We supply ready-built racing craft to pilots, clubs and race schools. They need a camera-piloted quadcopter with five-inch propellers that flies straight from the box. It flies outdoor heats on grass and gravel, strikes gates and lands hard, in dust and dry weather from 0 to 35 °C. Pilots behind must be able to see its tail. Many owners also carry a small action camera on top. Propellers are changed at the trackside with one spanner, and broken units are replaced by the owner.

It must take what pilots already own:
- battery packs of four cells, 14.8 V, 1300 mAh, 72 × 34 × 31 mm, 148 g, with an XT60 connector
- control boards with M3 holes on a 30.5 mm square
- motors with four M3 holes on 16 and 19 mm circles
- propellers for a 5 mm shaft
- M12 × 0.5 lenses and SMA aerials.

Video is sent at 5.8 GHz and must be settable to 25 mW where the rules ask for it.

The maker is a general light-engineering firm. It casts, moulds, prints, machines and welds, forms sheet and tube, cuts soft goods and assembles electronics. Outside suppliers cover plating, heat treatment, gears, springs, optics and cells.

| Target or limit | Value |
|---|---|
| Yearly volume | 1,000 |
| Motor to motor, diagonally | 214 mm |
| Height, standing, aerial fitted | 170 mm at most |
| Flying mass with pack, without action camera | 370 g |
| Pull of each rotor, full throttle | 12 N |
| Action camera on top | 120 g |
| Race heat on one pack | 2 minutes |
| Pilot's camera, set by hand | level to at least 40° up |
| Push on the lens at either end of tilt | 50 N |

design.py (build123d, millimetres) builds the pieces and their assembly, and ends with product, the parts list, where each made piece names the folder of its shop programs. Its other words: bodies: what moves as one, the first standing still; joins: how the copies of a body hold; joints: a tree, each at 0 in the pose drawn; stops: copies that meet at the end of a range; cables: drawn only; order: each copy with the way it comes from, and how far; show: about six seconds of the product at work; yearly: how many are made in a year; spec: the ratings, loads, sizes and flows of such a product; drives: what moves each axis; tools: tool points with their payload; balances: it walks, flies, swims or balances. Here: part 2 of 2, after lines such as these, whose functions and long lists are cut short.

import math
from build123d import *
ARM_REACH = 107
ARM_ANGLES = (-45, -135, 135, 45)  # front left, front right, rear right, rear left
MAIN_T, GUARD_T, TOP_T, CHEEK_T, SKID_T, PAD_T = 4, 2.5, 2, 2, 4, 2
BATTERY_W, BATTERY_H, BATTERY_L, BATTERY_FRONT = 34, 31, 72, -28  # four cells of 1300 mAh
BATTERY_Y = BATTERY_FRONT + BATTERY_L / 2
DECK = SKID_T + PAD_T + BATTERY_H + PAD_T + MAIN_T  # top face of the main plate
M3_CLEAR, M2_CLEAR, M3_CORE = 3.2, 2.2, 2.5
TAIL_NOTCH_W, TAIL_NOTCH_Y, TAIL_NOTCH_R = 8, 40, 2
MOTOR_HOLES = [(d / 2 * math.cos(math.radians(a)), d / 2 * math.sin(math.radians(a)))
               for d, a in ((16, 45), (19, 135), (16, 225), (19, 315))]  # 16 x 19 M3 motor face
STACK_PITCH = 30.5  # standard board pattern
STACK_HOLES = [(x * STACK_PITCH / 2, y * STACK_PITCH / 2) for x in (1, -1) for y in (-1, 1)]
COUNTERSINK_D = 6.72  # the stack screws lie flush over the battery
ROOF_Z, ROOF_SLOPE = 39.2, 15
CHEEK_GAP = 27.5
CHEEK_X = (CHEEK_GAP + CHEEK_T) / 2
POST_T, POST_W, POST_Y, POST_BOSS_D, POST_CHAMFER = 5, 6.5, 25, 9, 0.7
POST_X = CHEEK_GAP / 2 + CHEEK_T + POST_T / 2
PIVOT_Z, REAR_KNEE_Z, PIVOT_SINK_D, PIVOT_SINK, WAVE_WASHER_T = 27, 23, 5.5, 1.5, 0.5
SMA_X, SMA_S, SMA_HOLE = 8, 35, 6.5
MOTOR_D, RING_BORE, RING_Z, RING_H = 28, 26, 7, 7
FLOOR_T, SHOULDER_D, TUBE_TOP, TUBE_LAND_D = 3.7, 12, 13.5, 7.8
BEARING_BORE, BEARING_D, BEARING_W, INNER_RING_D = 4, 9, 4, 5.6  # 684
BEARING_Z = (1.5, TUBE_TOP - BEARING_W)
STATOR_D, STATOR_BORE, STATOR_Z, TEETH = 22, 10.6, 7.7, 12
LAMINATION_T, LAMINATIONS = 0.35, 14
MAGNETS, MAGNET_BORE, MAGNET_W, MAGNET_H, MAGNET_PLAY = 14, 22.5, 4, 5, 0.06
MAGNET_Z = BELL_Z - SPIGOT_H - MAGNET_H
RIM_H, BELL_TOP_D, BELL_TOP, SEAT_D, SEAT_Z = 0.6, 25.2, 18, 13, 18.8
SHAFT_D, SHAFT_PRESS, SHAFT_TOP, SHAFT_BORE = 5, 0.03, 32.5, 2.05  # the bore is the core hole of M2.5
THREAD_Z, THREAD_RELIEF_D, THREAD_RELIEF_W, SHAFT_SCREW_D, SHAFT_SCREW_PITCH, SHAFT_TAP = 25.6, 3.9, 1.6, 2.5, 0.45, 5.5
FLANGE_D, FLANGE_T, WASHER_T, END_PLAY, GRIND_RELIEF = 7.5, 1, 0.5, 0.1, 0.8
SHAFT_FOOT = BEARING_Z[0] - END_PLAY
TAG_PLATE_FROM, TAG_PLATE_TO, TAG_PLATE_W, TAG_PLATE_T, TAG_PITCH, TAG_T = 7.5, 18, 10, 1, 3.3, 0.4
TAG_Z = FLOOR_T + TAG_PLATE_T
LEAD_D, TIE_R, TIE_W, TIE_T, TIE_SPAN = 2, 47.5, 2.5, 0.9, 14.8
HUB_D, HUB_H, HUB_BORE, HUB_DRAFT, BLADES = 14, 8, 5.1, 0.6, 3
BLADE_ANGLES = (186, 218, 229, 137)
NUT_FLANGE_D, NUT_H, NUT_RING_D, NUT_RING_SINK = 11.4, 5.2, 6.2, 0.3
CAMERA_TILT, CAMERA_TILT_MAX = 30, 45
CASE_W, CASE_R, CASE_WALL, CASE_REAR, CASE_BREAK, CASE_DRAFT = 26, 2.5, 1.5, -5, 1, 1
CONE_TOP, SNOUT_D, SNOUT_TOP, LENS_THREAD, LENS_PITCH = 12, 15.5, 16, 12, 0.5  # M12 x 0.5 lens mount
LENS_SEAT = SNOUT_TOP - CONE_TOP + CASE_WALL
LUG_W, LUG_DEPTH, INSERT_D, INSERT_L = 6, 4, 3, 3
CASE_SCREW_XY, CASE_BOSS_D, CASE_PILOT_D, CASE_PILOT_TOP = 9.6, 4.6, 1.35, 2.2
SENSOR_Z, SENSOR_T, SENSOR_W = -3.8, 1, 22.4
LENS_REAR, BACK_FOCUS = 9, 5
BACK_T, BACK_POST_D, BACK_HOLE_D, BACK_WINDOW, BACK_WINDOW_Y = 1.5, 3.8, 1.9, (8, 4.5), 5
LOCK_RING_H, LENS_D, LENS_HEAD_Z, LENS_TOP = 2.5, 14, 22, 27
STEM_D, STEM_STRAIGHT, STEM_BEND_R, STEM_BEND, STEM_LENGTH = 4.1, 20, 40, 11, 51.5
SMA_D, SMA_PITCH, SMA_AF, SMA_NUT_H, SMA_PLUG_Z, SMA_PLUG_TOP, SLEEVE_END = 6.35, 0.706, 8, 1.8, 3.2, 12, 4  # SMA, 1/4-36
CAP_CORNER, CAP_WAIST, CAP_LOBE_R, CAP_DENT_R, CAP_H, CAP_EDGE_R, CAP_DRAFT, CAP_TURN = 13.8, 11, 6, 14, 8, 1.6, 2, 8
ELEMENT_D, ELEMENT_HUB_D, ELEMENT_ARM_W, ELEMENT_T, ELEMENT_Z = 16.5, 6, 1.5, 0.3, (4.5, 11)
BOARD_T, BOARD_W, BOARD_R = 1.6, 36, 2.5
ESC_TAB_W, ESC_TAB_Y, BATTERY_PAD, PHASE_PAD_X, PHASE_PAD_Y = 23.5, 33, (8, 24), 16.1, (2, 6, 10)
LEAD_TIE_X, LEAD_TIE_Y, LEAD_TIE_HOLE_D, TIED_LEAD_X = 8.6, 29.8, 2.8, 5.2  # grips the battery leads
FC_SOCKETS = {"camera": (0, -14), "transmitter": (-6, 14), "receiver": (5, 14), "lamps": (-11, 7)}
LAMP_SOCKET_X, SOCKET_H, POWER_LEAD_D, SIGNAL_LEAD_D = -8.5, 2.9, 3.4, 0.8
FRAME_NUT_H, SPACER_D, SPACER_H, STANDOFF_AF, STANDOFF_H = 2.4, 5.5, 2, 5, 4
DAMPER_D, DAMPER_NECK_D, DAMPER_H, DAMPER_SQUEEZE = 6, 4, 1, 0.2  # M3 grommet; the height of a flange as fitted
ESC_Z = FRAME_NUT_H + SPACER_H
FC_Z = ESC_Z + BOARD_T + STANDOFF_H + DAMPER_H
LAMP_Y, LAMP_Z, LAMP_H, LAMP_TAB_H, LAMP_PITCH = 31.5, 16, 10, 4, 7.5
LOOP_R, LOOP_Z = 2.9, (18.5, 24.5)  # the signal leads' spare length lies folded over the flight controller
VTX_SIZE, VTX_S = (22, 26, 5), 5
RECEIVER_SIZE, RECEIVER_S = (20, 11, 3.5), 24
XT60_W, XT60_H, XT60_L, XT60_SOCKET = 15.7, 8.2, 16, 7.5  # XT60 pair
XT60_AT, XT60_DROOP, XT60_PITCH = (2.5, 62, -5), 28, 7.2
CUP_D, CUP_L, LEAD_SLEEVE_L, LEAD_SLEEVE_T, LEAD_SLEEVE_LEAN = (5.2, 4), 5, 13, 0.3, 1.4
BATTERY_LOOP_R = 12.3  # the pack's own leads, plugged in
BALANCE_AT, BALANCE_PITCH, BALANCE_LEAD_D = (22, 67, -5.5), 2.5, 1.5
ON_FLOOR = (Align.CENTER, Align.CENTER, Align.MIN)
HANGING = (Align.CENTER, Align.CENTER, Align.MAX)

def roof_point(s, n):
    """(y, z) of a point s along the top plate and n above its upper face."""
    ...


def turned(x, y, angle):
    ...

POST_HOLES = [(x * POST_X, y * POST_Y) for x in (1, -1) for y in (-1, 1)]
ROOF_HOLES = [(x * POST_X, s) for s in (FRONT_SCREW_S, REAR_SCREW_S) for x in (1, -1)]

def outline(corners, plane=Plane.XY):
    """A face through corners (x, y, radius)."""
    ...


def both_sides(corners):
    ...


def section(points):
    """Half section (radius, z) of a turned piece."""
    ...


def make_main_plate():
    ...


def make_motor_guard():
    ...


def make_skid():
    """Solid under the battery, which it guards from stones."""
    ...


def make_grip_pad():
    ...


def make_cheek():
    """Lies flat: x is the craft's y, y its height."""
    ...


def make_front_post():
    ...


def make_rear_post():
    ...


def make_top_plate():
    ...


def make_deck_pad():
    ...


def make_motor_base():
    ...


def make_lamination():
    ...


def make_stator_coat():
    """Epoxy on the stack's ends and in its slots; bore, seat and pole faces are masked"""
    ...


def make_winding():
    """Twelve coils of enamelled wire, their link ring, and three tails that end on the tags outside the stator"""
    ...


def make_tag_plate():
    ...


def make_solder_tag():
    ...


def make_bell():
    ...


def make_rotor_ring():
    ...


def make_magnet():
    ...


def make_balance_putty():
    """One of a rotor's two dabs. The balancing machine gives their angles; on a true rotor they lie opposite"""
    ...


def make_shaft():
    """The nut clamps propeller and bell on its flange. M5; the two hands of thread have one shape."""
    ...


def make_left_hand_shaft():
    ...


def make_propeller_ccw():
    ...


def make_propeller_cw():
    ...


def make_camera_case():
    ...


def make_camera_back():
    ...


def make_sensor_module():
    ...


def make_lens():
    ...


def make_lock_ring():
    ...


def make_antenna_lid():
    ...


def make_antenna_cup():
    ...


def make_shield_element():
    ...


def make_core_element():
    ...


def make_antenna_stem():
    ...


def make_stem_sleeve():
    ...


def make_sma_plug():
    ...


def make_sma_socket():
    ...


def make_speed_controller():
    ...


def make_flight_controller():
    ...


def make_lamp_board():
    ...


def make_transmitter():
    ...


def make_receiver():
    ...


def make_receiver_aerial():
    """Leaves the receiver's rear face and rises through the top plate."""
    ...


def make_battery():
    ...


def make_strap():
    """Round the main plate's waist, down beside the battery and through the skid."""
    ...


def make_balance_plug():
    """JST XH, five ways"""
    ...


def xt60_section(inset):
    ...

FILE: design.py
def make_xt60_plug():
    with BuildPart() as plug:
        extrude(xt60_section(0), XT60_L)
        extrude(Location((0, 0, XT60_L)) * xt60_section(0.9), -XT60_SOCKET, mode=Mode.SUBTRACT)
        with GridLocations(0, XT60_H, 1, 2), Locations((-1.5, 0, 4)):
            Box(9, 0.8, 5, mode=Mode.SUBTRACT)
        with GridLocations(XT60_PITCH, 0, 2, 1):
            Cone(CUP_D[1] / 2, CUP_D[0] / 2, CUP_L, align=HANGING)
    return plug.part


def make_xt60_socket():
    with BuildPart() as socket:
        extrude(xt60_section(0), XT60_L - XT60_SOCKET)
        extrude(xt60_section(0.88), -XT60_SOCKET)
    return socket.part


def make_lead_sleeve():
    """Shrunk over a solder cup of the plug and the lead's end."""
    with BuildPart() as sleeve:
        for wall, mode in ((LEAD_SLEEVE_T, Mode.ADD), (0, Mode.SUBTRACT)):
            for x, z, d in ((0, 0, CUP_D[0]), (0, -CUP_L, CUP_D[1]), (-LEAD_SLEEVE_LEAN, -LEAD_SLEEVE_L, POWER_LEAD_D)):
                with BuildSketch(Plane((x, 0, z))):
                    Circle(d / 2 + wall)
            loft(ruled=True, mode=mode)
    return sleeve.part


def make_lead_tie():
    """Through the speed controller's tab and round both battery leads, its head underneath"""
    half, top = LEAD_TIE_X - TIE_T / 2, BOARD_T + POWER_LEAD_D
    loop = lambda t: both_sides([(half + t, -t, t), (half + t, top + t, 2.5 + t)])
    with BuildPart() as tie:
        extrude(outline(loop(TIE_T), Plane.XZ), TIE_W / 2, both=True)
        Box(3.6, 4, 3.4, align=HANGING)
        extrude(outline(loop(0), Plane.XZ), TIE_W, both=True, mode=Mode.SUBTRACT)
    return tie.part


def make_cable_tie():
    half, leads = TIE_SPAN / 2, 1.5 * LEAD_D
    loop = lambda t: both_sides([(half + t, -MAIN_T - t, t), (half + t, t * 0.7, t), (leads + t * 0.3, LEAD_D + t, 1 + t)])
    with BuildPart() as tie:
        extrude(outline(loop(TIE_T), Plane.YZ), TIE_W / 2, both=True)
        with Locations((0, half + 2.2, 0.3)):
            Box(4, 3.6, 3.4)
        extrude(outline(loop(0), Plane.YZ), TIE_W, both=True, mode=Mode.SUBTRACT)
    return tie.part


# ---------------------------------------------------------------- standard parts

def make_ring(bore, outside, height):
    with BuildPart() as ring:
        Cylinder(outside / 2, height, align=ON_FLOOR)
        Hole(bore / 2)
    return ring.part


def make_outer_ring():
    with BuildPart() as ring:
        add(make_ring(INNER_RING_D + 0.3, BEARING_D, BEARING_W))
        chamfer(ring.edges().filter_by(GeomType.CIRCLE).group_by(SortBy.RADIUS)[-1], 0.3)
    return ring.part


def make_damper():
    """A grommet; its flanges are drawn free, so that standoff and nut squeeze them."""
    bore, neck, flange, free = 3 / 2, DAMPER_NECK_D / 2, DAMPER_D / 2, DAMPER_H + DAMPER_SQUEEZE
    with BuildPart() as damper:
        revolve(section([(bore, -free), (flange, -free), (flange, 0), (neck, 0), (neck, BOARD_T), (flange, BOARD_T),
                         (flange, BOARD_T + free), (bore, BOARD_T + free)]), Axis.Z)
    return damper.part


def make_insert():
    with BuildPart() as insert:
        Cylinder(INSERT_D / 2, INSERT_L, align=HANGING)
        Hole(2 / 2)
    return insert.part


def make_button_screw(length, d=3, head_d=5.7, head_h=1.65, key=2):
    """ISO 7380"""
    with BuildPart() as screw:
        with BuildSketch(Plane.XZ):
            with BuildLine():
                Polyline((0.4 * d, head_h), (0, head_h), (0, -length), (d / 2 - 0.35, -length), (d / 2, 0.35 - length), (d / 2, 0), (head_d / 2, 0), (head_d / 2, 0.25))
                RadiusArc((head_d / 2, 0.25), (0.4 * d, head_h), -d - 0.2)
            make_face()
        revolve(axis=Axis.Z)
        with BuildSketch(Plane.XY.offset(head_h)):
            RegularPolygon(key / 2, 6, major_radius=False)
        extrude(amount=-key / 2, mode=Mode.SUBTRACT)
    return screw.part


def make_countersunk_screw(length):
    """ISO 10642 M3"""
    with BuildPart() as screw:
        revolve(section([(0, -length), (1.15, -length), (1.5, 0.35 - length), (1.5, 1.5 - COUNTERSINK_D / 2), (COUNTERSINK_D / 2, 0), (0, 0)]), Axis.Z)
        with BuildSketch():
            RegularPolygon(1, 6, major_radius=False)
        extrude(amount=-1.1, mode=Mode.SUBTRACT)
    return screw.part


def make_wafer_screw(length):
    with BuildPart() as screw:
        revolve(section([(0, -length), (1.15, -length), (1.5, 0.35 - length), (1.5, 0), (3.2, 0), (3.2, 0.5), (2.9, 0.8), (0, 0.8)]), Axis.Z)
        with BuildSketch(Plane.XY.offset(0.8)):
            RegularPolygon(1, 6, major_radius=False)
        extrude(amount=-1.2, mode=Mode.SUBTRACT)
    return screw.part


def make_pan_screw(d, length, head_d, head_h, tip):
    with BuildPart() as screw:
        revolve(section([(0, -length), (0.15 if tip > d / 2 else d / 2 - tip, -length), (d / 2, tip - length), (d / 2, 0), (head_d / 2, 0),
                         (head_d / 2, head_h / 2), (head_d * 0.42, head_h * 0.8), (head_d * 0.3, head_h), (0, head_h)]), Axis.Z)
        with Locations((0, 0, head_h)), PolarLocations(0, 2, angular_range=180):
            Box(head_d / 2, d / 4, head_h * 0.6, align=HANGING, mode=Mode.SUBTRACT)
    return screw.part


def make_nut(d, flats, hex_h, height, flange_d=0):
    """A plain nut, or with a crown above the hexagon a nylon-insert nut."""
    with BuildPart() as nut:
        with BuildSketch():
            RegularPolygon(flats / 2, 6, major_radius=False)
        extrude(amount=hex_h)
        if height > hex_h:
            Cylinder(flats / 2 - 0.15, height, align=ON_FLOOR)
            fillet(nut.edges().group_by(Axis.Z)[-1], d / 8)
        if flange_d:
            revolve(section([(0, 0), (flange_d / 2, 0), (flange_d / 2, 0.7), (flats / 2, 1.5), (0, 1.5)]), Axis.Z)
            with Locations((0, 0, height)):
                Cylinder(NUT_RING_D / 2, NUT_RING_SINK, align=HANGING, mode=Mode.SUBTRACT)
        Hole(d / 2)
    return nut.part


# ---------------------------------------------------------------- places

def at(x=0, y=0, z=0, turn=0):
    return Location((x, y, z), (0, 0, turn))


FLIP = Location((0, 0, 0), (180, 0, 0))
PLATE = at(z=DECK)
ARMS = [PLATE * at(turn=a) for a in ARM_ANGLES]
MOTORS = [arm * at(ARM_REACH) for arm in ARMS]
ROTORS = [motor * at(turn=b - a) for motor, a, b in zip(MOTORS, ARM_ANGLES, BLADE_ANGLES)]
CLOCKWISE, ANTICLOCKWISE = ROTORS[0::2], ROTORS[1::2]
ROOF = PLATE * Location((0, 0, ROOF_Z), (-ROOF_SLOPE, 0, 0))
CAMERA = PLATE * Location((0, -POST_Y, PIVOT_Z), (90 - CAMERA_TILT, 0, 0))
SOCKET = ROOF * at(SMA_X, SMA_S)
CAP_ON_STEM = at(y=STEM_BEND_R, z=STEM_STRAIGHT) * Location((0, 0, 0), (-STEM_BEND, 0, 0)) * at(y=-STEM_BEND_R, z=STEM_LENGTH + CAP_H, turn=CAP_TURN)
CAP = SOCKET * CAP_ON_STEM
XT60 = PLATE * Location(XT60_AT, (-90 - XT60_DROOP, 0, 0)) * at(turn=180)
LAMP = PLATE * Location((0, LAMP_Y, LAMP_Z), (-90, 0, 0))
PIVOT_SEAT_X = POST_X + POST_T / 2 - PIVOT_SINK
SIDES = [Location((0, 0, 0), (0, 90 * way, 0)) for way in (1, -1)]


def upright(x, y):
    """Stands a flat-lying cage piece on the main plate."""
    return PLATE * at(x, y) * Location(Plane.YZ)


if __name__ == "__main__":
    guard, base, lamination, winding = make_motor_guard(), make_motor_base(), make_lamination(), make_winding()
    tag_plate, tag, bell, ring, magnet = make_tag_plate(), make_solder_tag(), make_bell(), make_rotor_ring(), make_magnet()
    coat, putty, lead_sleeve = make_stator_coat(), make_balance_putty(), make_lead_sleeve()
    shaft, left_shaft, propeller_cw, propeller_ccw = make_shaft(), make_left_hand_shaft(), make_propeller_cw(), make_propeller_ccw()
    inner_ring, outer_ring = make_ring(BEARING_BORE, INNER_RING_D, BEARING_W), make_outer_ring()
    washer, spacer, damper = make_ring(SHAFT_SCREW_D + 0.1, INNER_RING_D, WASHER_T), make_ring(M3_CLEAR, SPACER_D, SPACER_H), make_damper()
    black_nut, silver_nut = make_nut(5, 8, 3.6, NUT_H, NUT_FLANGE_D), make_nut(5, 8, 3.6, NUT_H, NUT_FLANGE_D)
    frame_nut, standoff = make_nut(3, 5.5, FRAME_NUT_H, FRAME_NUT_H), make_nut(3, STANDOFF_AF, STANDOFF_H, STANDOFF_H)
    stack_nut, insert, tie = make_nut(3, 5.5, 2.4, 4), make_insert(), make_cable_tie()
    m3x6, m3x10, m3x22 = make_button_screw(6), make_button_screw(10), make_countersunk_screw(22)
    wafer, long_wafer = make_wafer_screw(6), make_wafer_screw(10)
    shaft_screw = make_button_screw(5, SHAFT_SCREW_D, 4.7, 1.4, 1.5)
    pivot_screw, case_screw, wave_washer = make_pan_screw(2, 10, 4, 1.6, 0.24), make_pan_screw(1.7, 8, 3.2, 1.4, 1.36), make_ring(M2_CLEAR, 5, WAVE_WASHER_T)
    cheek, front_post, rear_post, grip_pad = make_cheek(), make_front_post(), make_rear_post(), make_grip_pad()
    assembly = Compound(children=[
        PLATE * at(z=-MAIN_T) * make_main_plate(),  # Main plate-1
        *[m * at(z=-MAIN_T - GUARD_T) * guard for m in MOTORS],  # Motor guard
        *[m * at(x, y, -MAIN_T - GUARD_T) * FLIP * m3x10 for m in MOTORS for x, y in MOTOR_HOLES],  # Motor screw
        *[m * base for m in MOTORS],  # Motor base
        *[m * at(z=STATOR_Z + k * LAMINATION_T) * lamination for m in MOTORS for k in range(LAMINATIONS)],  # Lamination
        *[m * at(z=STATOR_Z) * coat for m in MOTORS],  # Stator coat
        *[m * winding for m in MOTORS],  # Winding
        *[m * at(z=FLOOR_T) * tag_plate for m in MOTORS],  # Tag plate
        *[m * at(0, k * TAG_PITCH, TAG_Z) * tag for m in MOTORS for k in (-1, 0, 1)],  # Solder tag
        *[m * at(z=z) * outer_ring for m in MOTORS for z in BEARING_Z],  # Bearing outer ring
        *[r * at(z=z) * inner_ring for r in ROTORS for z in BEARING_Z],  # Bearing inner ring
        *[r * left_shaft for r in CLOCKWISE],  # Left-hand shaft
        *[r * shaft for r in ANTICLOCKWISE],  # Shaft
        *[r * bell for r in ROTORS],  # Bell
        *[r * at(z=RING_Z) * ring for r in ROTORS],  # Rotor ring
        *[r * at(z=MAGNET_Z, turn=k * 360 / MAGNETS) * magnet for r in ROTORS for k in range(0, MAGNETS, 2)],  # Magnet
        *[r * at(z=MAGNET_Z, turn=k * 360 / MAGNETS) * magnet for r in ROTORS for k in range(1, MAGNETS, 2)],  # South magnet
        *[r * at(z=MAGNET_Z, turn=turn) * putty for r in ROTORS for turn in (0, 180)],  # Balance putty
        *[r * at(z=SHAFT_FOOT - WASHER_T) * washer for r in ROTORS],  # Shaft washer
        *[r * at(z=SHAFT_FOOT - WASHER_T) * FLIP * shaft_screw for r in ROTORS],  # Shaft screw
        *[r * at(z=SEAT_Z) * propeller_cw for r in CLOCKWISE],  # Propeller CW
        *[r * at(z=SEAT_Z) * propeller_ccw for r in ANTICLOCKWISE],  # Propeller CCW
        *[r * at(z=SEAT_Z + HUB_H) * black_nut for r in CLOCKWISE],  # Black nut
        *[r * at(z=SEAT_Z + HUB_H) * silver_nut for r in ANTICLOCKWISE],  # Silver nut
        *[a * at(TIE_R) * tie for a in ARMS],  # Cable tie
        *[PLATE * at(x, y, -MAIN_T) * FLIP * m3x22 for x, y in STACK_HOLES],  # Stack screw
        *[PLATE * at(x, y) * frame_nut for x, y in STACK_HOLES],  # Frame nut
        *[PLATE * at(x, y, FRAME_NUT_H) * spacer for x, y in STACK_HOLES],  # Spacer
        *[PLATE * at(x, y, ESC_Z + BOARD_T) * standoff for x, y in STACK_HOLES],  # Stack standoff
        *[PLATE * at(x, y, FC_Z) * damper for x, y in STACK_HOLES],  # Damper
        *[PLATE * at(x, y, FC_Z + BOARD_T + DAMPER_H) * stack_nut for x, y in STACK_HOLES],  # Stack nut
        PLATE * at(z=ESC_Z) * make_speed_controller(),  # Speed controller-1
        PLATE * at(0, LEAD_TIE_Y, ESC_Z) * make_lead_tie(),  # Lead tie-1
        PLATE * at(z=FC_Z) * make_flight_controller(),  # Flight controller-1
        LAMP * make_lamp_board(),  # Lamp board-1
        *[upright(x * CHEEK_X - CHEEK_T / 2, 0) * cheek for x in (1, -1)],  # Cheek
        *[upright(x * POST_X, -POST_Y) * front_post for x in (1, -1)],  # Front post
        *[upright(x * POST_X, POST_Y) * rear_post for x in (1, -1)],  # Rear post
        *[PLATE * at(x, y, -MAIN_T) * FLIP * long_wafer for x, y in POST_HOLES],  # Post screw
        ROOF * at(z=-TOP_T) * make_top_plate(),  # Top plate-1
        ROOF * make_deck_pad(),  # Deck pad-1
        *[ROOF * at(x, s) * wafer for x, s in ROOF_HOLES[:2]],  # Front top screw
        *[ROOF * at(x, s) * m3x6 for x, s in ROOF_HOLES[2:]],  # Rear top screw
        ROOF * at(0, VTX_S, -TOP_T) * make_transmitter(),  # Video transmitter-1
        ROOF * at(0, RECEIVER_S, -TOP_T) * make_receiver(),  # Receiver-1
        ROOF * make_receiver_aerial(),  # Receiver aerial-1
        CAMERA * make_camera_case(),  # Camera case-1
        CAMERA * make_sensor_module(),  # Sensor module-1
        CAMERA * make_camera_back(),  # Camera back-1
        *[CAMERA * at(x * CASE_SCREW_XY, y * CASE_SCREW_XY, CASE_REAR - BACK_T) * FLIP * case_screw for x in (1, -1) for y in (1, -1)],  # Case screw
        *[CAMERA * side * at(z=CHEEK_GAP / 2) * insert for side in SIDES],  # Pivot insert
        *[CAMERA * side * at(z=PIVOT_SEAT_X) * wave_washer for side in SIDES],  # Pivot washer
        *[CAMERA * side * at(z=PIVOT_SEAT_X + WAVE_WASHER_T) * pivot_screw for side in SIDES],  # Pivot screw
        CAMERA * make_lens(),  # Lens-1
        CAMERA * at(z=SNOUT_TOP) * make_lock_ring(),  # Lock ring-1
        SOCKET * make_sma_socket(),  # SMA socket-1
        SOCKET * make_nut(SMA_D, SMA_AF, SMA_NUT_H, SMA_NUT_H),  # SMA nut-1
        SOCKET * make_sma_plug(),  # SMA plug-1
        SOCKET * make_antenna_stem(),  # Antenna stem-1
        SOCKET * make_stem_sleeve(),  # Stem sleeve-1
        CAP * make_antenna_cup(),  # Antenna cup-1
        CAP * at(z=ELEMENT_Z[0] - CAP_H) * make_shield_element(),  # Shield element-1
        CAP * at(z=ELEMENT_Z[1] - CAP_H) * FLIP * make_core_element(),  # Core element-1
        CAP * make_antenna_lid(),  # Antenna lid-1
        XT60 * make_xt60_plug(),  # Power plug-1
        *[XT60 * at(turn=turn) * at(XT60_PITCH / 2) * lead_sleeve for turn in (0, 180)],  # Lead sleeve
        XT60 * at(z=XT60_L) * make_xt60_socket(),  # Battery socket-1
        PLATE * at(*BALANCE_AT) * make_balance_plug(),  # Balance plug-1
        *[at(z=z) * grip_pad for z in (DECK - MAIN_T - PAD_T, SKID_T)],  # Grip pad
        at(0, BATTERY_Y, SKID_T + PAD_T) * make_battery(),  # Battery-1
        at() * make_skid(),  # Skid-1
        at() * make_strap(),  # Strap-1
    ])

# ---------------------------------------------------------------- product

CARBON = {"material": "phenolic laminate", "finish": "#2b2b2e plastic"}
RED, PURPLE = "#e2452c anodised aluminium", "#7d3f8f anodised aluminium"


def place(frame, x=0, y=0, z=0):
    return [round(v, 3) for v in (frame * at(x, y, z)).position]


def way(frame, x=0, y=0, z=1):
    return [round(v, 5) for v in (frame * at(x, y, z)).position - frame.position]


def thread(male, d, pitch, z0, z1):
    return [{"male": male, "d": d, "pitch": pitch, "from": [0, 0, z0], "to": [0, 0, z1]}]


def copies(name, count, motor=0):
    """The names of count copies of a piece; with motor, those of that motor."""
    return [f"{name}-{motor * count + k + 1}" for k in range(count)]


def put(names, origin, travel):
    return {"put": [names] if isinstance(names, str) else names, "from": origin, "travel": travel}


UP, DOWN, LEFT, RIGHT = [0, 0, 1], [0, 0, -1], [1, 0, 0], [-1, 0, 0]
NAMES = ("front left", "front right", "rear right", "rear left")
SHAFT_THREADS = thread(True, 5, 0.8, THREAD_Z, SHAFT_TOP) + thread(False, SHAFT_SCREW_D, SHAFT_SCREW_PITCH, SHAFT_FOOT, SHAFT_FOOT + SHAFT_TAP)

pieces = {
    "Main plate": {"folder": "main_plate", **CARBON},
    "Motor guard": {"folder": "motor_guard", **CARBON},
    "Cheek": {"folder": "cheek", **CARBON},
    "Top plate": {"folder": "top_plate", **CARBON},
    "Skid": {"folder": "skid", **CARBON},
    "Deck pad": {"folder": "deck_pad", "material": "foam", "finish": "#38383a plastic"},
    "Grip pad": {"folder": "grip_pad", "material": "foam", "finish": "black rubber"},
    "Front post": {"folder": "front_post", "material": "aluminium 6061-T6", "finish": PURPLE},
    "Rear post": {"folder": "rear_post", "material": "aluminium 6061-T6", "finish": PURPLE},
    "Motor base": {"folder": "motor_base", "material": "aluminium 6061-T6", "finish": RED},
    "Lamination": {"folder": "lamination", "material": "electrical steel M270-35A", "finish": "steel"},
    "Tag plate": {"folder": "tag_plate", "material": "phenolic laminate", "finish": "black plastic"},
    "Bell": {"folder": "bell", "material": "aluminium 7075-T6", "finish": RED},
    "Rotor ring": {"folder": "rotor_ring", "material": "mild steel S235", "finish": "blackened steel"},
    "Shaft": {"folder": "shaft", "material": "alloy steel 42CrMo4", "finish": "steel", "threads": SHAFT_THREADS},
    "Left-hand shaft": {"folder": "left_hand_shaft", "material": "alloy steel 42CrMo4", "finish": "steel", "threads": SHAFT_THREADS},
    "Propeller CW": {"folder": "propeller_cw", "material": "PC", "finish": "#ff8a35 plastic"},
    "Propeller CCW": {"folder": "propeller_ccw", "material": "PC", "finish": "#ff8a35 plastic"},
    "Camera case": {"folder": "camera_case", "material": "ABS", "finish": "#ff7326 plastic", "threads": thread(False, LENS_THREAD, LENS_PITCH, SNOUT_TOP - LENS_SEAT, SNOUT_TOP)},
    "Camera back": {"folder": "camera_back", "material": "ABS", "finish": "#ff7326 plastic"},
    "Antenna cup": {"folder": "antenna_cup", "material": "ABS", "finish": "#a02a9c plastic"},
    "Antenna lid": {"folder": "antenna_lid", "material": "ABS", "finish": "#a02a9c plastic"},
    "Shield element": {"folder": "shield_element", "material": "brass C260", "finish": "brass"},
    "Core element": {"folder": "core_element", "material": "brass C260", "finish": "brass"},
    "Speed controller": {"folder": "speed_controller", "material": "FR4", "finish": "#c0282d plastic"},
    "Flight controller": {"folder": "flight_controller", "material": "FR4", "finish": "#c0282d plastic"},
    "Lamp board": {"folder": "lamp_board", "material": "FR4", "finish": "black plastic"},
    "Stator coat": {"bought": "insulating epoxy resin, class F, coated 0.15 thick", "material": "resin", "finish": "#3f8f4a plastic", "grams": 0.2},
    "Winding": {"bought": "motor winding of enamelled copper wire, 12 coils, 2300 rpm/V, 14.8 V 35 A", "material": "copper", "finish": "copper", "grams": 4},
    "Solder tag": {"bought": "tinned solder tag 6 x 2", "material": "brass", "finish": "tin", "grams": 0.12},
    "Magnet": {"bought": "arc magnet N52H 4 x 5 x 1.7, north pole inside", "material": "neodymium", "finish": "nickel", "grams": 0.26},
    "South magnet": {"bought": "arc magnet N52H 4 x 5 x 1.7, south pole inside", "material": "neodymium", "finish": "nickel", "grams": 0.26},
    "Balance putty": {"bought": "epoxy balancing putty", "material": "epoxy", "finish": "#3a62b8 plastic", "grams": 0.01},
    "Bearing outer ring": {"bought": "BEARING 684"},
    "Bearing inner ring": {"bought": "BEARING 684"},
    "Shaft washer": {"bought": "bronze shim washer 2.6 x 5.6 x 0.5", "material": "phosphor bronze", "finish": "bronze", "grams": 0.08},
    # Shaft, motor, post and top screws and the SMA nut are set with thread locker, which is not listed
    "Shaft screw": {"bought": "ISO7380 M2.5x5"},
    "Motor screw": {"bought": "ISO7380 M3x10", "finish": "blackened steel"},
    # Low heads, over the battery
    "Post screw": {"bought": "wafer head socket screw M3x10", "material": "stainless steel", "finish": "stainless steel", "grams": 0.7, "threads": thread(True, 3, 0.5, 0, -10)},
    "Stack screw": {"bought": "ISO10642 M3x22", "material": "aluminium", "finish": "#1b1b1d anodised aluminium"},
    "Rear top screw": {"bought": "ISO7380 M3x6", "finish": "stainless steel"},
    "Front top screw": {"bought": "wafer head socket screw M3x6", "material": "stainless steel", "finish": "stainless steel", "grams": 0.5, "threads": thread(True, 3, 0.5, 0, -6)},
    "Pivot screw": {"bought": "ISO7045 M2x10"},
    "Pivot washer": {"bought": "DIN137 M2"},
    "Pivot insert": {"bought": "INSERT M2x3"},
    "Case screw": {"bought": "TAPPING 1.7x8"},
    "Black nut": {"bought": "flanged nylon-insert nut M5, left hand", "material": "aluminium", "finish": "#1b1b1d anodised aluminium", "grams": 0.7, "threads": thread(False, 5, 0.8, 0, NUT_H - NUT_RING_SINK)},
    "Silver nut": {"bought": "flanged nylon-insert nut M5", "material": "aluminium", "finish": "aluminium", "grams": 0.7, "threads": thread(False, 5, 0.8, 0, NUT_H - NUT_RING_SINK)},
    "Stack nut": {"bought": "ISO10511 M3", "material": "aluminium", "finish": "#b02020 anodised aluminium"},
    "Frame nut": {"bought": "ISO4032 M3", "finish": "blackened steel"},
    "Spacer": {"bought": "nylon spacer 3.2 x 5.5 x 2", "material": "PA6", "finish": "#d8382c plastic", "grams": 0.04},
    "Stack standoff": {"bought": "nylon hexagon standoff M3 x 4, tapped through", "material": "PA6", "finish": "#d8382c plastic", "grams": 0.07,
                       "threads": thread(False, 3, 0.5, 0, STANDOFF_H)},
    "Damper": {"bought": "silicone damping grommet M3 for a 4 mm hole", "material": "silicone", "finish": "#b02020 rubber", "grams": 0.07},
    "Lead tie": {"bought": "cable tie 2.5 mm", "material": "PA6", "finish": "black plastic", "grams": 0.15},
    "Cable tie": {"bought": "cable tie 2.5 mm", "material": "PA6", "finish": "black plastic", "grams": 0.15},
    "Receiver": {"bought": "2.4 GHz radio receiver module, sleeved, 5 V 0.1 A", "material": "FR4", "finish": "black plastic", "grams": 1.6},
    "Receiver aerial": {"bought": "2.4 GHz whip aerial, jacketed micro coax with a 31 mm tip", "material": "copper", "finish": "#dcdcdc plastic", "grams": 0.1},
    "Video transmitter": {"bought": "5.8 GHz video transmitter module, 25 to 200 mW, 7 to 24 V 2 W", "material": "FR4", "finish": "#1c1c1e plastic", "grams": 5},
    "Sensor module": {"bought": "1/3 inch CCD camera module, 5 V 0.15 A", "material": "FR4", "finish": "#1d4a2a plastic", "grams": 3},
    "Lens": {"bought": "M12 lens 2.5 mm", "material": "glass", "finish": "#16161a plastic", "grams": 4, "threads": thread(True, LENS_THREAD, LENS_PITCH, LENS_REAR + 1, LENS_HEAD_Z)},
    "Lock ring": {"bought": "M12 lens lock ring", "material": "aluminium", "finish": "#1b1b1d anodised aluminium", "grams": 0.4, "threads": thread(False, LENS_THREAD, LENS_PITCH, 0, LOCK_RING_H)},
    "SMA socket": {"bought": "SMA bulkhead socket", "material": "brass", "finish": "gold", "grams": 2.5, "threads": thread(True, SMA_D, SMA_PITCH, -TOP_T, SMA_PLUG_Z + 5)},
    "SMA nut": {"bought": "SMA panel nut 1/4-36", "material": "brass", "finish": "gold", "grams": 0.4, "threads": thread(False, SMA_D, SMA_PITCH, 0, SMA_NUT_H)},
    "SMA plug": {"bought": "SMA plug for RG402", "material": "brass", "finish": "gold", "grams": 2.3, "threads": thread(False, SMA_D, SMA_PITCH, SMA_PLUG_Z, SMA_PLUG_Z + 5)},
    "Antenna stem": {"bought": "semi-rigid coaxial cable RG402, jacketed", "material": "copper", "finish": "#ee3a2c plastic", "grams": 3.2},
    "Stem sleeve": {"bought": "heat-shrink sleeve 20 long", "material": "rubber", "finish": "#2a2a2c plastic", "grams": 0.3},
    "Lead sleeve": {"bought": "heat-shrink sleeve 13 long", "material": "rubber", "finish": "#d8433a plastic", "grams": 0.07},
    "Power plug": {"bought": "XT60 plug, 60 A, 180 A for seconds", "material": "PA6", "finish": "#f5c431 plastic", "grams": 3.3},
    "Battery socket": {"bought": "XT60 socket, 60 A, 180 A for seconds", "material": "PA6", "finish": "#f5c431 plastic", "grams": 3.5},
    "Battery": {"bought": "lithium polymer battery pack 4S 14.8 V 1300 mAh 100C, 200C for seconds", "material": "lithium polymer", "finish": "#77787c plastic", "grams": 148},
    "Balance plug": {"bought": "JST XH plug, 5 ways", "material": "PA6", "finish": "white plastic", "grams": 0.4},
    "Strap": {"bought": "hook-and-loop battery strap 20 x 200", "material": "fabric", "finish": "black fabric", "grams": 3},
}

bodies, joins, joints, drives, order = {"frame": ["Main plate-1"]}, [], [], [], [{"put": ["Main plate-1"]}]

for k, name in enumerate(NAMES):
    n, pair, clockwise = k + 1, k // 2 + 1, k % 2 == 0
    spindle, blades, nut = (f"{p}-{pair}" for p in (("Left-hand shaft", "Propeller CW", "Black nut") if clockwise else ("Shaft", "Propeller CCW", "Silver nut")))
    sheets, tags, dabs = copies("Lamination", LAMINATIONS, k), copies("Solder tag", 3, k), copies("Balance putty", 2, k)
    north, south = copies("Magnet", MAGNETS // 2, k), copies("South magnet", MAGNETS // 2, k)
    outer, inner = copies("Bearing outer ring", 2, k), copies("Bearing inner ring", 2, k)
    bodies[f"{name} rotor"] = [spindle, blades, nut, f"Bell-{n}", f"Rotor ring-{n}", f"Shaft washer-{n}", f"Shaft screw-{n}", *north, *south, *dabs, *inner]
    # The outer rings and the rotor ring are pressed in with retaining compound. The upper inner ring is pressed on the shaft's neck; the lower one slides on the journal, captive over the washer
    joins += [*([lower, upper, "glue"] for lower, upper in zip(sheets, sheets[1:])), *([sheet, f"Motor base-{n}", "glue"] for sheet in sheets),
              [f"Stator coat-{n}", sheets[0], "glue"], [f"Winding-{n}", f"Stator coat-{n}", "tie"], [f"Tag plate-{n}", f"Motor base-{n}", "glue"],
              *([t, f"Tag plate-{n}", "glue"] for t in tags), *([t, f"Winding-{n}", "solder"] for t in tags),
              *([r, f"Motor base-{n}", "press"] for r in outer), [inner[1], spindle, "press"],
              [f"Bell-{n}", spindle, "press"], [f"Rotor ring-{n}", f"Bell-{n}", "press"], *([m, f"Rotor ring-{n}", "glue"] for m in north + south + dabs),
              [f"Cable tie-{n}", "Main plate-1", "tie"]]
    joints.append({"name": name, "type": "hinge", "on": "frame", "moves": f"{name} rotor", "at": place(MOTORS[k], z=STATOR_Z), "axis": DOWN if clockwise else UP})
    # 2300 rpm/V is 0.0042 N m an ampere: 0.07 N m at 17 A, 0.14 N m at 35 A. The propeller asks 0.013 N m in a hover, 0.12 N m at 28,000 rpm
    drives.append({"joint": name, "by": [f"Winding-{n}", f"Rotor ring-{n}"], "rated": 0.07, "peak": 0.14, "speed": 28000 * 6, "brake": False})
    order += [
        # The magnets go between the bell's claws, north and south in turn; then the rotor is spun and balanced to G6.3 with putty
        {"group": f"rotor {n}", "steps": [
            {"put": [f"Bell-{n}"]}, put(spindle, DOWN, 20), put(f"Rotor ring-{n}", DOWN, 10), put(north, DOWN, 10), put(south, DOWN, 10), put(dabs, DOWN, 5)]},
        # The stator is stacked and bonded on a mandrel with the tube's flat, coated, wound and tested before it goes on the base
        {"group": f"stator {n}", "steps": [
            {"put": [sheets[0]]}, *(put(sheet, UP, 10) for sheet in sheets[1:]),
            {"put": [f"Stator coat-{n}"], "in_place": "poured"}, {"put": [f"Winding-{n}"], "in_place": "wound"}]},
        # The shaft is pressed into the upper bearing while a tubular anvil bears on its inner ring through the empty lower seat.
        # The lower bearing goes in after it, pressed by its outer ring, with the base's foot in a collet: no force passes the balls
        {"group": f"motor {n}", "steps": [
            {"put": [f"Motor base-{n}"]}, put([outer[1], inner[1]], UP, 10),
            put(f"Tag plate-{n}", UP, 12), put(tags, UP, 12), put(f"@stator {n}", UP, 12),
            put(f"@rotor {n}", UP, 20), put([outer[0], inner[0]], DOWN, 10), put(f"Shaft washer-{n}", DOWN, 8), put(f"Shaft screw-{n}", DOWN, 10)]},
        put(f"@motor {n}", UP, 10), put(f"Motor guard-{n}", DOWN, 10), put(copies("Motor screw", 4, k), DOWN, 15)]

lens_way, roof_way, cap_way = way(CAMERA), way(ROOF), way(CAP)
back_way, under_roof = way(CAMERA, z=-1), way(ROOF, z=-1)
bodies["camera"] = ["Camera case-1", "Camera back-1", "Sensor module-1", "Lens-1", "Lock ring-1", *copies("Case screw", 4), *copies("Pivot insert", 2),
                    *copies("Pivot screw", 2), *copies("Pivot washer", 2)]
joints.append({"name": "camera tilt", "type": "hinge", "on": "frame", "moves": "camera", "at": place(CAMERA), "axis": RIGHT,
               "range": [-CAMERA_TILT, CAMERA_TILT_MAX - CAMERA_TILT], "holds_by": ["Camera case-1", "Cheek-1"]})
joins += [
    ["Pivot insert-1", "Camera case-1", "press"], ["Pivot insert-2", "Camera case-1", "press"],  # knurled, and melted in hot
    ["Receiver-1", "Top plate-1", "glue"], ["Video transmitter-1", "Top plate-1", "glue"],  # double-sided tape, which peels off for service
    ["Lamp board-1", "Cheek-1", "glue"], ["Lamp board-1", "Cheek-2", "glue"],  # its bare tabs are bedded in silicone
    ["Receiver aerial-1", "Receiver-1", "solder"], ["Lead tie-1", "Speed controller-1", "tie"],
    ["Deck pad-1", "Top plate-1", "glue"], ["Grip pad-1", "Main plate-1", "glue"], ["Grip pad-2", "Skid-1", "glue"],
    ["Antenna stem-1", "SMA plug-1", "solder"], ["Shield element-1", "Antenna stem-1", "solder"], ["Core element-1", "Antenna stem-1", "solder"],
    ["Antenna cup-1", "Antenna stem-1", "glue"], ["Antenna lid-1", "Antenna cup-1", "glue"],
    ["Stem sleeve-1", "Antenna stem-1", "crimp"], *([sleeve, "Power plug-1", "crimp"] for sleeve in copies("Lead sleeve", 2)),  # slid on and shrunk by heat
    ["Battery socket-1", "Power plug-1", "press"],  # held by its spring contacts, and pulled apart by hand after each flight
    ["Strap-1", "Main plate-1", "tie"], ["Strap-1", "Skid-1", "tie"], ["Strap-1", "Battery-1", "tie"]]  # drawn tight and closed by hook and loop
order += [
    # Each stack screw is locked to the plate by its own nut, and the standoffs clamp the speed controller
    *(step for screw, nut in zip(copies("Stack screw", 4), copies("Frame nut", 4)) for step in (put(screw, DOWN, 25), put(nut, UP, 20))),
    put(copies("Spacer", 4), UP, 20), put("Speed controller-1", UP, 20), put(copies("Stack standoff", 4), UP, 15),
    put("Power plug-1", way(XT60), 20), {"put": copies("Lead sleeve", 2), "in_place": "threaded"},
    {"put": copies("Cable tie", 4) + ["Lead tie-1"], "in_place": "tied"},
    # The flight controller floats in its grommets; the nuts' nylon inserts keep the light squeeze
    {"group": "flight controller", "steps": [{"put": ["Flight controller-1"]}, put(copies("Damper", 4), UP, 6)]},
    put("@flight controller", UP, 15), put(copies("Stack nut", 4), UP, 10),
    {"group": "camera", "steps": [
        {"put": ["Camera case-1"]}, put("Pivot insert-1", LEFT, 6), put("Pivot insert-2", RIGHT, 6), put("Sensor module-1", back_way, 10),
        put("Camera back-1", back_way, 10), put(copies("Case screw", 4), back_way, 12), put("Lock ring-1", lens_way, 10), put("Lens-1", lens_way, 15)]},
    {"group": "cage", "steps": [
        {"put": ["Cheek-1"]}, put("Lamp board-1", RIGHT, 10), put("@camera", RIGHT, 10), put("Cheek-2", RIGHT, 10),
        put("Front post-1", LEFT, 10), put("Front post-2", RIGHT, 10), put("Pivot washer-1", LEFT, 6), put("Pivot washer-2", RIGHT, 6),
        put("Pivot screw-1", LEFT, 14), put("Pivot screw-2", RIGHT, 14)]},
    # The signal leads are plugged into the flight controller while it lies open, and into cage and roof while these are held 35 mm clear
    put("@cage", UP, 30), put(copies("Rear post", 2), UP, 35), put(copies("Post screw", 4), DOWN, 15),
    {"group": "receiver", "steps": [{"put": ["Receiver-1"]}, put("Receiver aerial-1", way(ROOF, y=1, z=0), 5)]},
    {"group": "roof", "steps": [
        {"put": ["Top plate-1"]}, put("SMA socket-1", under_roof, 15), put("SMA nut-1", roof_way, 12),
        put("Video transmitter-1", under_roof, 10), put("@receiver", under_roof, 40), put("Deck pad-1", roof_way, 10)]},
    put("@roof", roof_way, 20), put(copies("Front top screw", 2) + copies("Rear top screw", 2), roof_way, 10),
    {"group": "antenna", "steps": [
        {"put": ["Antenna stem-1"]}, put("SMA plug-1", under_roof, 10), {"put": ["Stem sleeve-1"], "in_place": "threaded"},
        put("Antenna cup-1", cap_way, 22), put("Shield element-1", cap_way, 12), put("Core element-1", cap_way, 8), put("Antenna lid-1", cap_way, 10)]},
    put("@antenna", roof_way, 10),
    put(copies("Propeller CW", 2) + copies("Propeller CCW", 2), UP, 15), put(copies("Black nut", 2) + copies("Silver nut", 2), UP, 10),
    put("Grip pad-1", DOWN, 10), put(["Battery-1", "Balance plug-1"], DOWN, 20),
    {"group": "skid", "steps": [{"put": ["Skid-1"]}, put("Grip pad-2", UP, 10)]}, put("@skid", DOWN, 10),
    {"put": ["Strap-1"], "in_place": "threaded"}, put("Battery socket-1", way(XT60), 12)]


def lead(d, finish, *points):
    """A cable through points (body, frame, place in that frame, direction in that frame)."""
    return {"d": d, "finish": finish, "through": [[body, place(frame, *spot), way(frame, *heading)] for body, frame, spot, heading in points]}


def motor_lead(k, row):
    """From a solder tag along the arm, under the tie and round the post to the speed controller; row 0 lies furthest from the post."""
    x, y = (math.copysign(1, v) for v in turned(1, 0, ARM_ANGLES[k]))
    side, lying = (row - 1) * x * y, LEAD_D / 2
    return lead(LEAD_D, "black rubber",
                ("frame", MOTORS[k], (-TAG_PLATE_TO, side * TAG_PITCH, TAG_Z + lying), (-1, 0, 0)),
                ("frame", MOTORS[k], (-TAG_PLATE_TO - 20, side * (LEAD_D + 0.2), lying + 0.1), (-1, 0, 0)),
                ("frame", ARMS[k], (TIE_R, side * LEAD_D, lying), (-1, 0, 0)),
                ("frame", PLATE, (x * (26.8 - 1.8 * row), y * (19.5 + 0.9 * row), 2), (-0.45 * x, -y, 0.25)),
                ("frame", PLATE, (x * (PHASE_PAD_X + 0.6), y * PHASE_PAD_Y[row], ESC_Z + BOARD_T + lying), (-x, -0.7 * y, -0.08)))


def power_leads(x, finish):
    """14 AWG from the speed controller under the tie to the plug, and from the battery's socket back to the battery."""
    rear, half, lying = BATTERY_FRONT + BATTERY_L, XT60_PITCH / 2, ESC_Z + BOARD_T + POWER_LEAD_D / 2
    loop = XT60 * at(y=-BATTERY_LOOP_R, z=2 * XT60_L - XT60_SOCKET)
    return [lead(POWER_LEAD_D, finish,
                 ("frame", PLATE, (x * BATTERY_PAD[0], BATTERY_PAD[1], lying), (-0.48 * x, 1, 0)),
                 ("frame", PLATE, (x * TIED_LEAD_X, LEAD_TIE_Y, lying), (-0.45 * x, 1, 0)),
                 ("frame", PLATE, (x * 3.9, ESC_TAB_Y, lying), (0.05 - 0.38 * x, 1, -0.03)),
                 ("frame", PLATE, (0.9 + x * 2.1, TAIL_NOTCH_Y, lying - 1.4), (0.15 - 0.1 * x, 1, -0.38)),
                 ("frame", XT60, (-x * (half - LEAD_SLEEVE_LEAN), 0, -LEAD_SLEEVE_L), (-0.15 * x, 0, 1)),
                 ("frame", XT60, (-x * half, 0, -CUP_L), (-0.15 * x, 0, 1))),
            lead(POWER_LEAD_D, finish,
                 *(("frame", loop * Location((0, 0, 0), (k * (180 - XT60_DROOP) / 4, 0, 0)), (-x * half, BATTERY_LOOP_R, 0), (0, 0, 1)) for k in range(5)),
                 ("frame", PLATE, (x * half, rear, -15), (0, -1, 0)))]


def balance_lead(k, finish):
    """From a cell's tab to the plug by which the charger evens the cells."""
    close, spread = (0, 0, k * (BALANCE_LEAD_D + 0.2)), (0, 0, k * BALANCE_PITCH)
    return lead(BALANCE_LEAD_D, finish,
                ("frame", PLATE * at(11, BATTERY_FRONT + BATTERY_L, -13), close, (0, 1, 0)),
                ("frame", PLATE * at(16, 55, -9), close, (0.7, 1, 0.45)),
                ("frame", PLATE * at(*BALANCE_AT), spread, (0, 1, 0)))


def harness(colours, across, *points):
    """Thin leads side by side, a millimetre apart along across."""
    shift = lambda spot, k: tuple(p + a * (k - (len(colours) - 1) / 2) for p, a in zip(spot, across))
    return [lead(SIGNAL_LEAD_D, f"{colour} plastic", *((body, frame, shift(spot, k), heading) for body, frame, spot, heading in points))
            for k, colour in enumerate(colours)]


def service_loop(socket, fold_y, *onward):
    """Up from a socket of the flight controller, along the board to a fold at fold_y, and back above itself through the corners (y, z) onward."""
    (x, y), (low, high) = FC_SOCKETS[socket], LOOP_Z
    corners = [(y, FC_Z + BOARD_T + SOCKET_H), (y, low), (fold_y, low), (fold_y, high), *onward]
    path = Wire(FilletPolyline(*((x, *corner) for corner in corners), radius=LOOP_R).edges())
    stations = [(edge, t) for edge in path.order_edges() if edge.length > SIGNAL_LEAD_D for t in (0, 0.5)] + [(path, 1)]
    return [("frame", PLATE, tuple(curve @ t), tuple(curve % t)) for curve, t in stations]


VTX_END, VTX_SOCKET_N, RECEIVER_N = VTX_S + VTX_SIZE[1] / 2, -TOP_T - VTX_SIZE[2] - 0.5, -TOP_T - RECEIVER_SIZE[2]

# Rails
#   Battery, 14.8 V (16.8 V full), 130 A steady and 260 A for seconds: XT60 and 14 AWG leads to the speed controller. With all motors at their rated
#     torque it gives 51 A (17 A a motor at three quarters duty), at full throttle about 115 A, at peak torque 140 A, and in a hover 5 A.
#     Each motor has a bridge of six 60 A transistors there, and three 20 AWG leads; it brakes and senses its rotor through them.
#     A six-core harness takes battery voltage up to the flight controller and four throttle signals down.
#     The video transmitter draws 0.15 A of it through the flight controller.
#   5 V, 2 A, from the flight controller's step-down converter: camera 0.15 A, receiver 0.1 A, lamps 0.25 A, each on its own harness.
#     The lamps hang behind a resettable fuse of 0.5 A, which guards their thin leads.
#   3.3 V, from regulators on both boards: processors, inertial sensor and text overlay.
# As on all craft of this kind, the pack has no fuse or guard board: the flight controller watches its voltage, and it is charged and evened outside.
# Stop: the radio's arming switch or a lost signal stops the motors through the receiver; pulling the XT60 cuts all power.
cables = [
    *(motor_lead(k, row) for k in range(len(MOTORS)) for row in range(3)),
    *power_leads(1, "#e0352b plastic"), *power_leads(-1, "black rubber"),
    balance_lead(-2, "#e0352b plastic"), *(balance_lead(k, "black rubber") for k in range(-1, 3)),
    *harness(("red", "black", "black", "black", "black", "black"), RIGHT,
             *(("frame", PLATE * Location((0, -BOARD_W / 2, (ESC_Z + FC_Z) / 2 - 1.5), (-45 * k, 0, 0)), (0, 0, (ESC_Z - FC_Z) / 2), (0, -1, 0)) for k in range(5))),
    *harness(("red", "black", "yellow"), RIGHT, *service_loop("camera", 11, (-7, LOOP_Z[1])),
             ("camera", CAMERA, (0, BACK_WINDOW_Y, SENSOR_Z - 3.2), (0, 0, 1))),
    *harness(("red", "black", "yellow", "white"), LEFT,
             *service_loop("transmitter", -8, (5, LOOP_Z[1]), *(roof_point(VTX_END + s, VTX_SOCKET_N - n) for s, n in ((4.5, 6), (4.5, 0), (0, 0))))),
    *harness(("red", "black", "white"), LEFT, *service_loop("receiver", -8, (11, LOOP_Z[1]), *(roof_point(RECEIVER_S - 2, RECEIVER_N - n) for n in (5, 0)))),
    *harness(("red", "black", "white"), RIGHT, *service_loop("lamps", -8, (8, LOOP_Z[1]), (16, LOOP_Z[1] - 3)),
             ("frame", LAMP, (LAMP_SOCKET_X, 0, -SOCKET_H), (0, 0, 1))),
    lead(1.4, "black plastic",
         ("frame", ROOF, (SMA_X, VTX_END, VTX_SOCKET_N), (0, 1, 0)),
         ("frame", SOCKET, (0, -2.5, -TOP_T - 5), (0, 1, 0)))]

product = {
    "name": "FPV racing quadcopter, 214 mm",
    "yearly": 1000,
    "pieces": pieces,
    "bodies": bodies,
    "joins": joins,
    "joints": joints,
    "stops": [{"joint": "camera tilt", "at": angle - CAMERA_TILT, "between": ["Camera case-1", "Cheek-1"]} for angle in (0, CAMERA_TILT_MAX)],
    "drives": drives,
    "balances": True,
    "tools": [{"on": "Deck pad-1", "at": place(ROOF, z=PAD_T), "payload_kg": 0.12}],
    "cables": cables,
    "order": order,
    "show": [{"move": {"camera tilt": -CAMERA_TILT}, "seconds": 0.8},
             {"move": {"camera tilt": CAMERA_TILT_MAX - CAMERA_TILT}, "seconds": 0.8},
             {"move": {name: 360 for name in NAMES}, "seconds": 1.2},
             {"move": {**{name: 2520 for name in NAMES}, "camera tilt": 0}, "seconds": 3.2, "steady": True}],
    # Each motor lifts up to 12 N; a finger sets the camera, and may push it against its stops
    "spec": {"grams": 370, "size": [None, None, 170], "volts": 14.8, "mates": [["Main plate-1", f"holes {STACK_PITCH}"]],
             "loads": [{"on": bell, "newtons": 12, "way": UP} for bell in copies("Bell", len(MOTORS))] + [{"joint": "camera tilt", "newtons": 50}]},
}
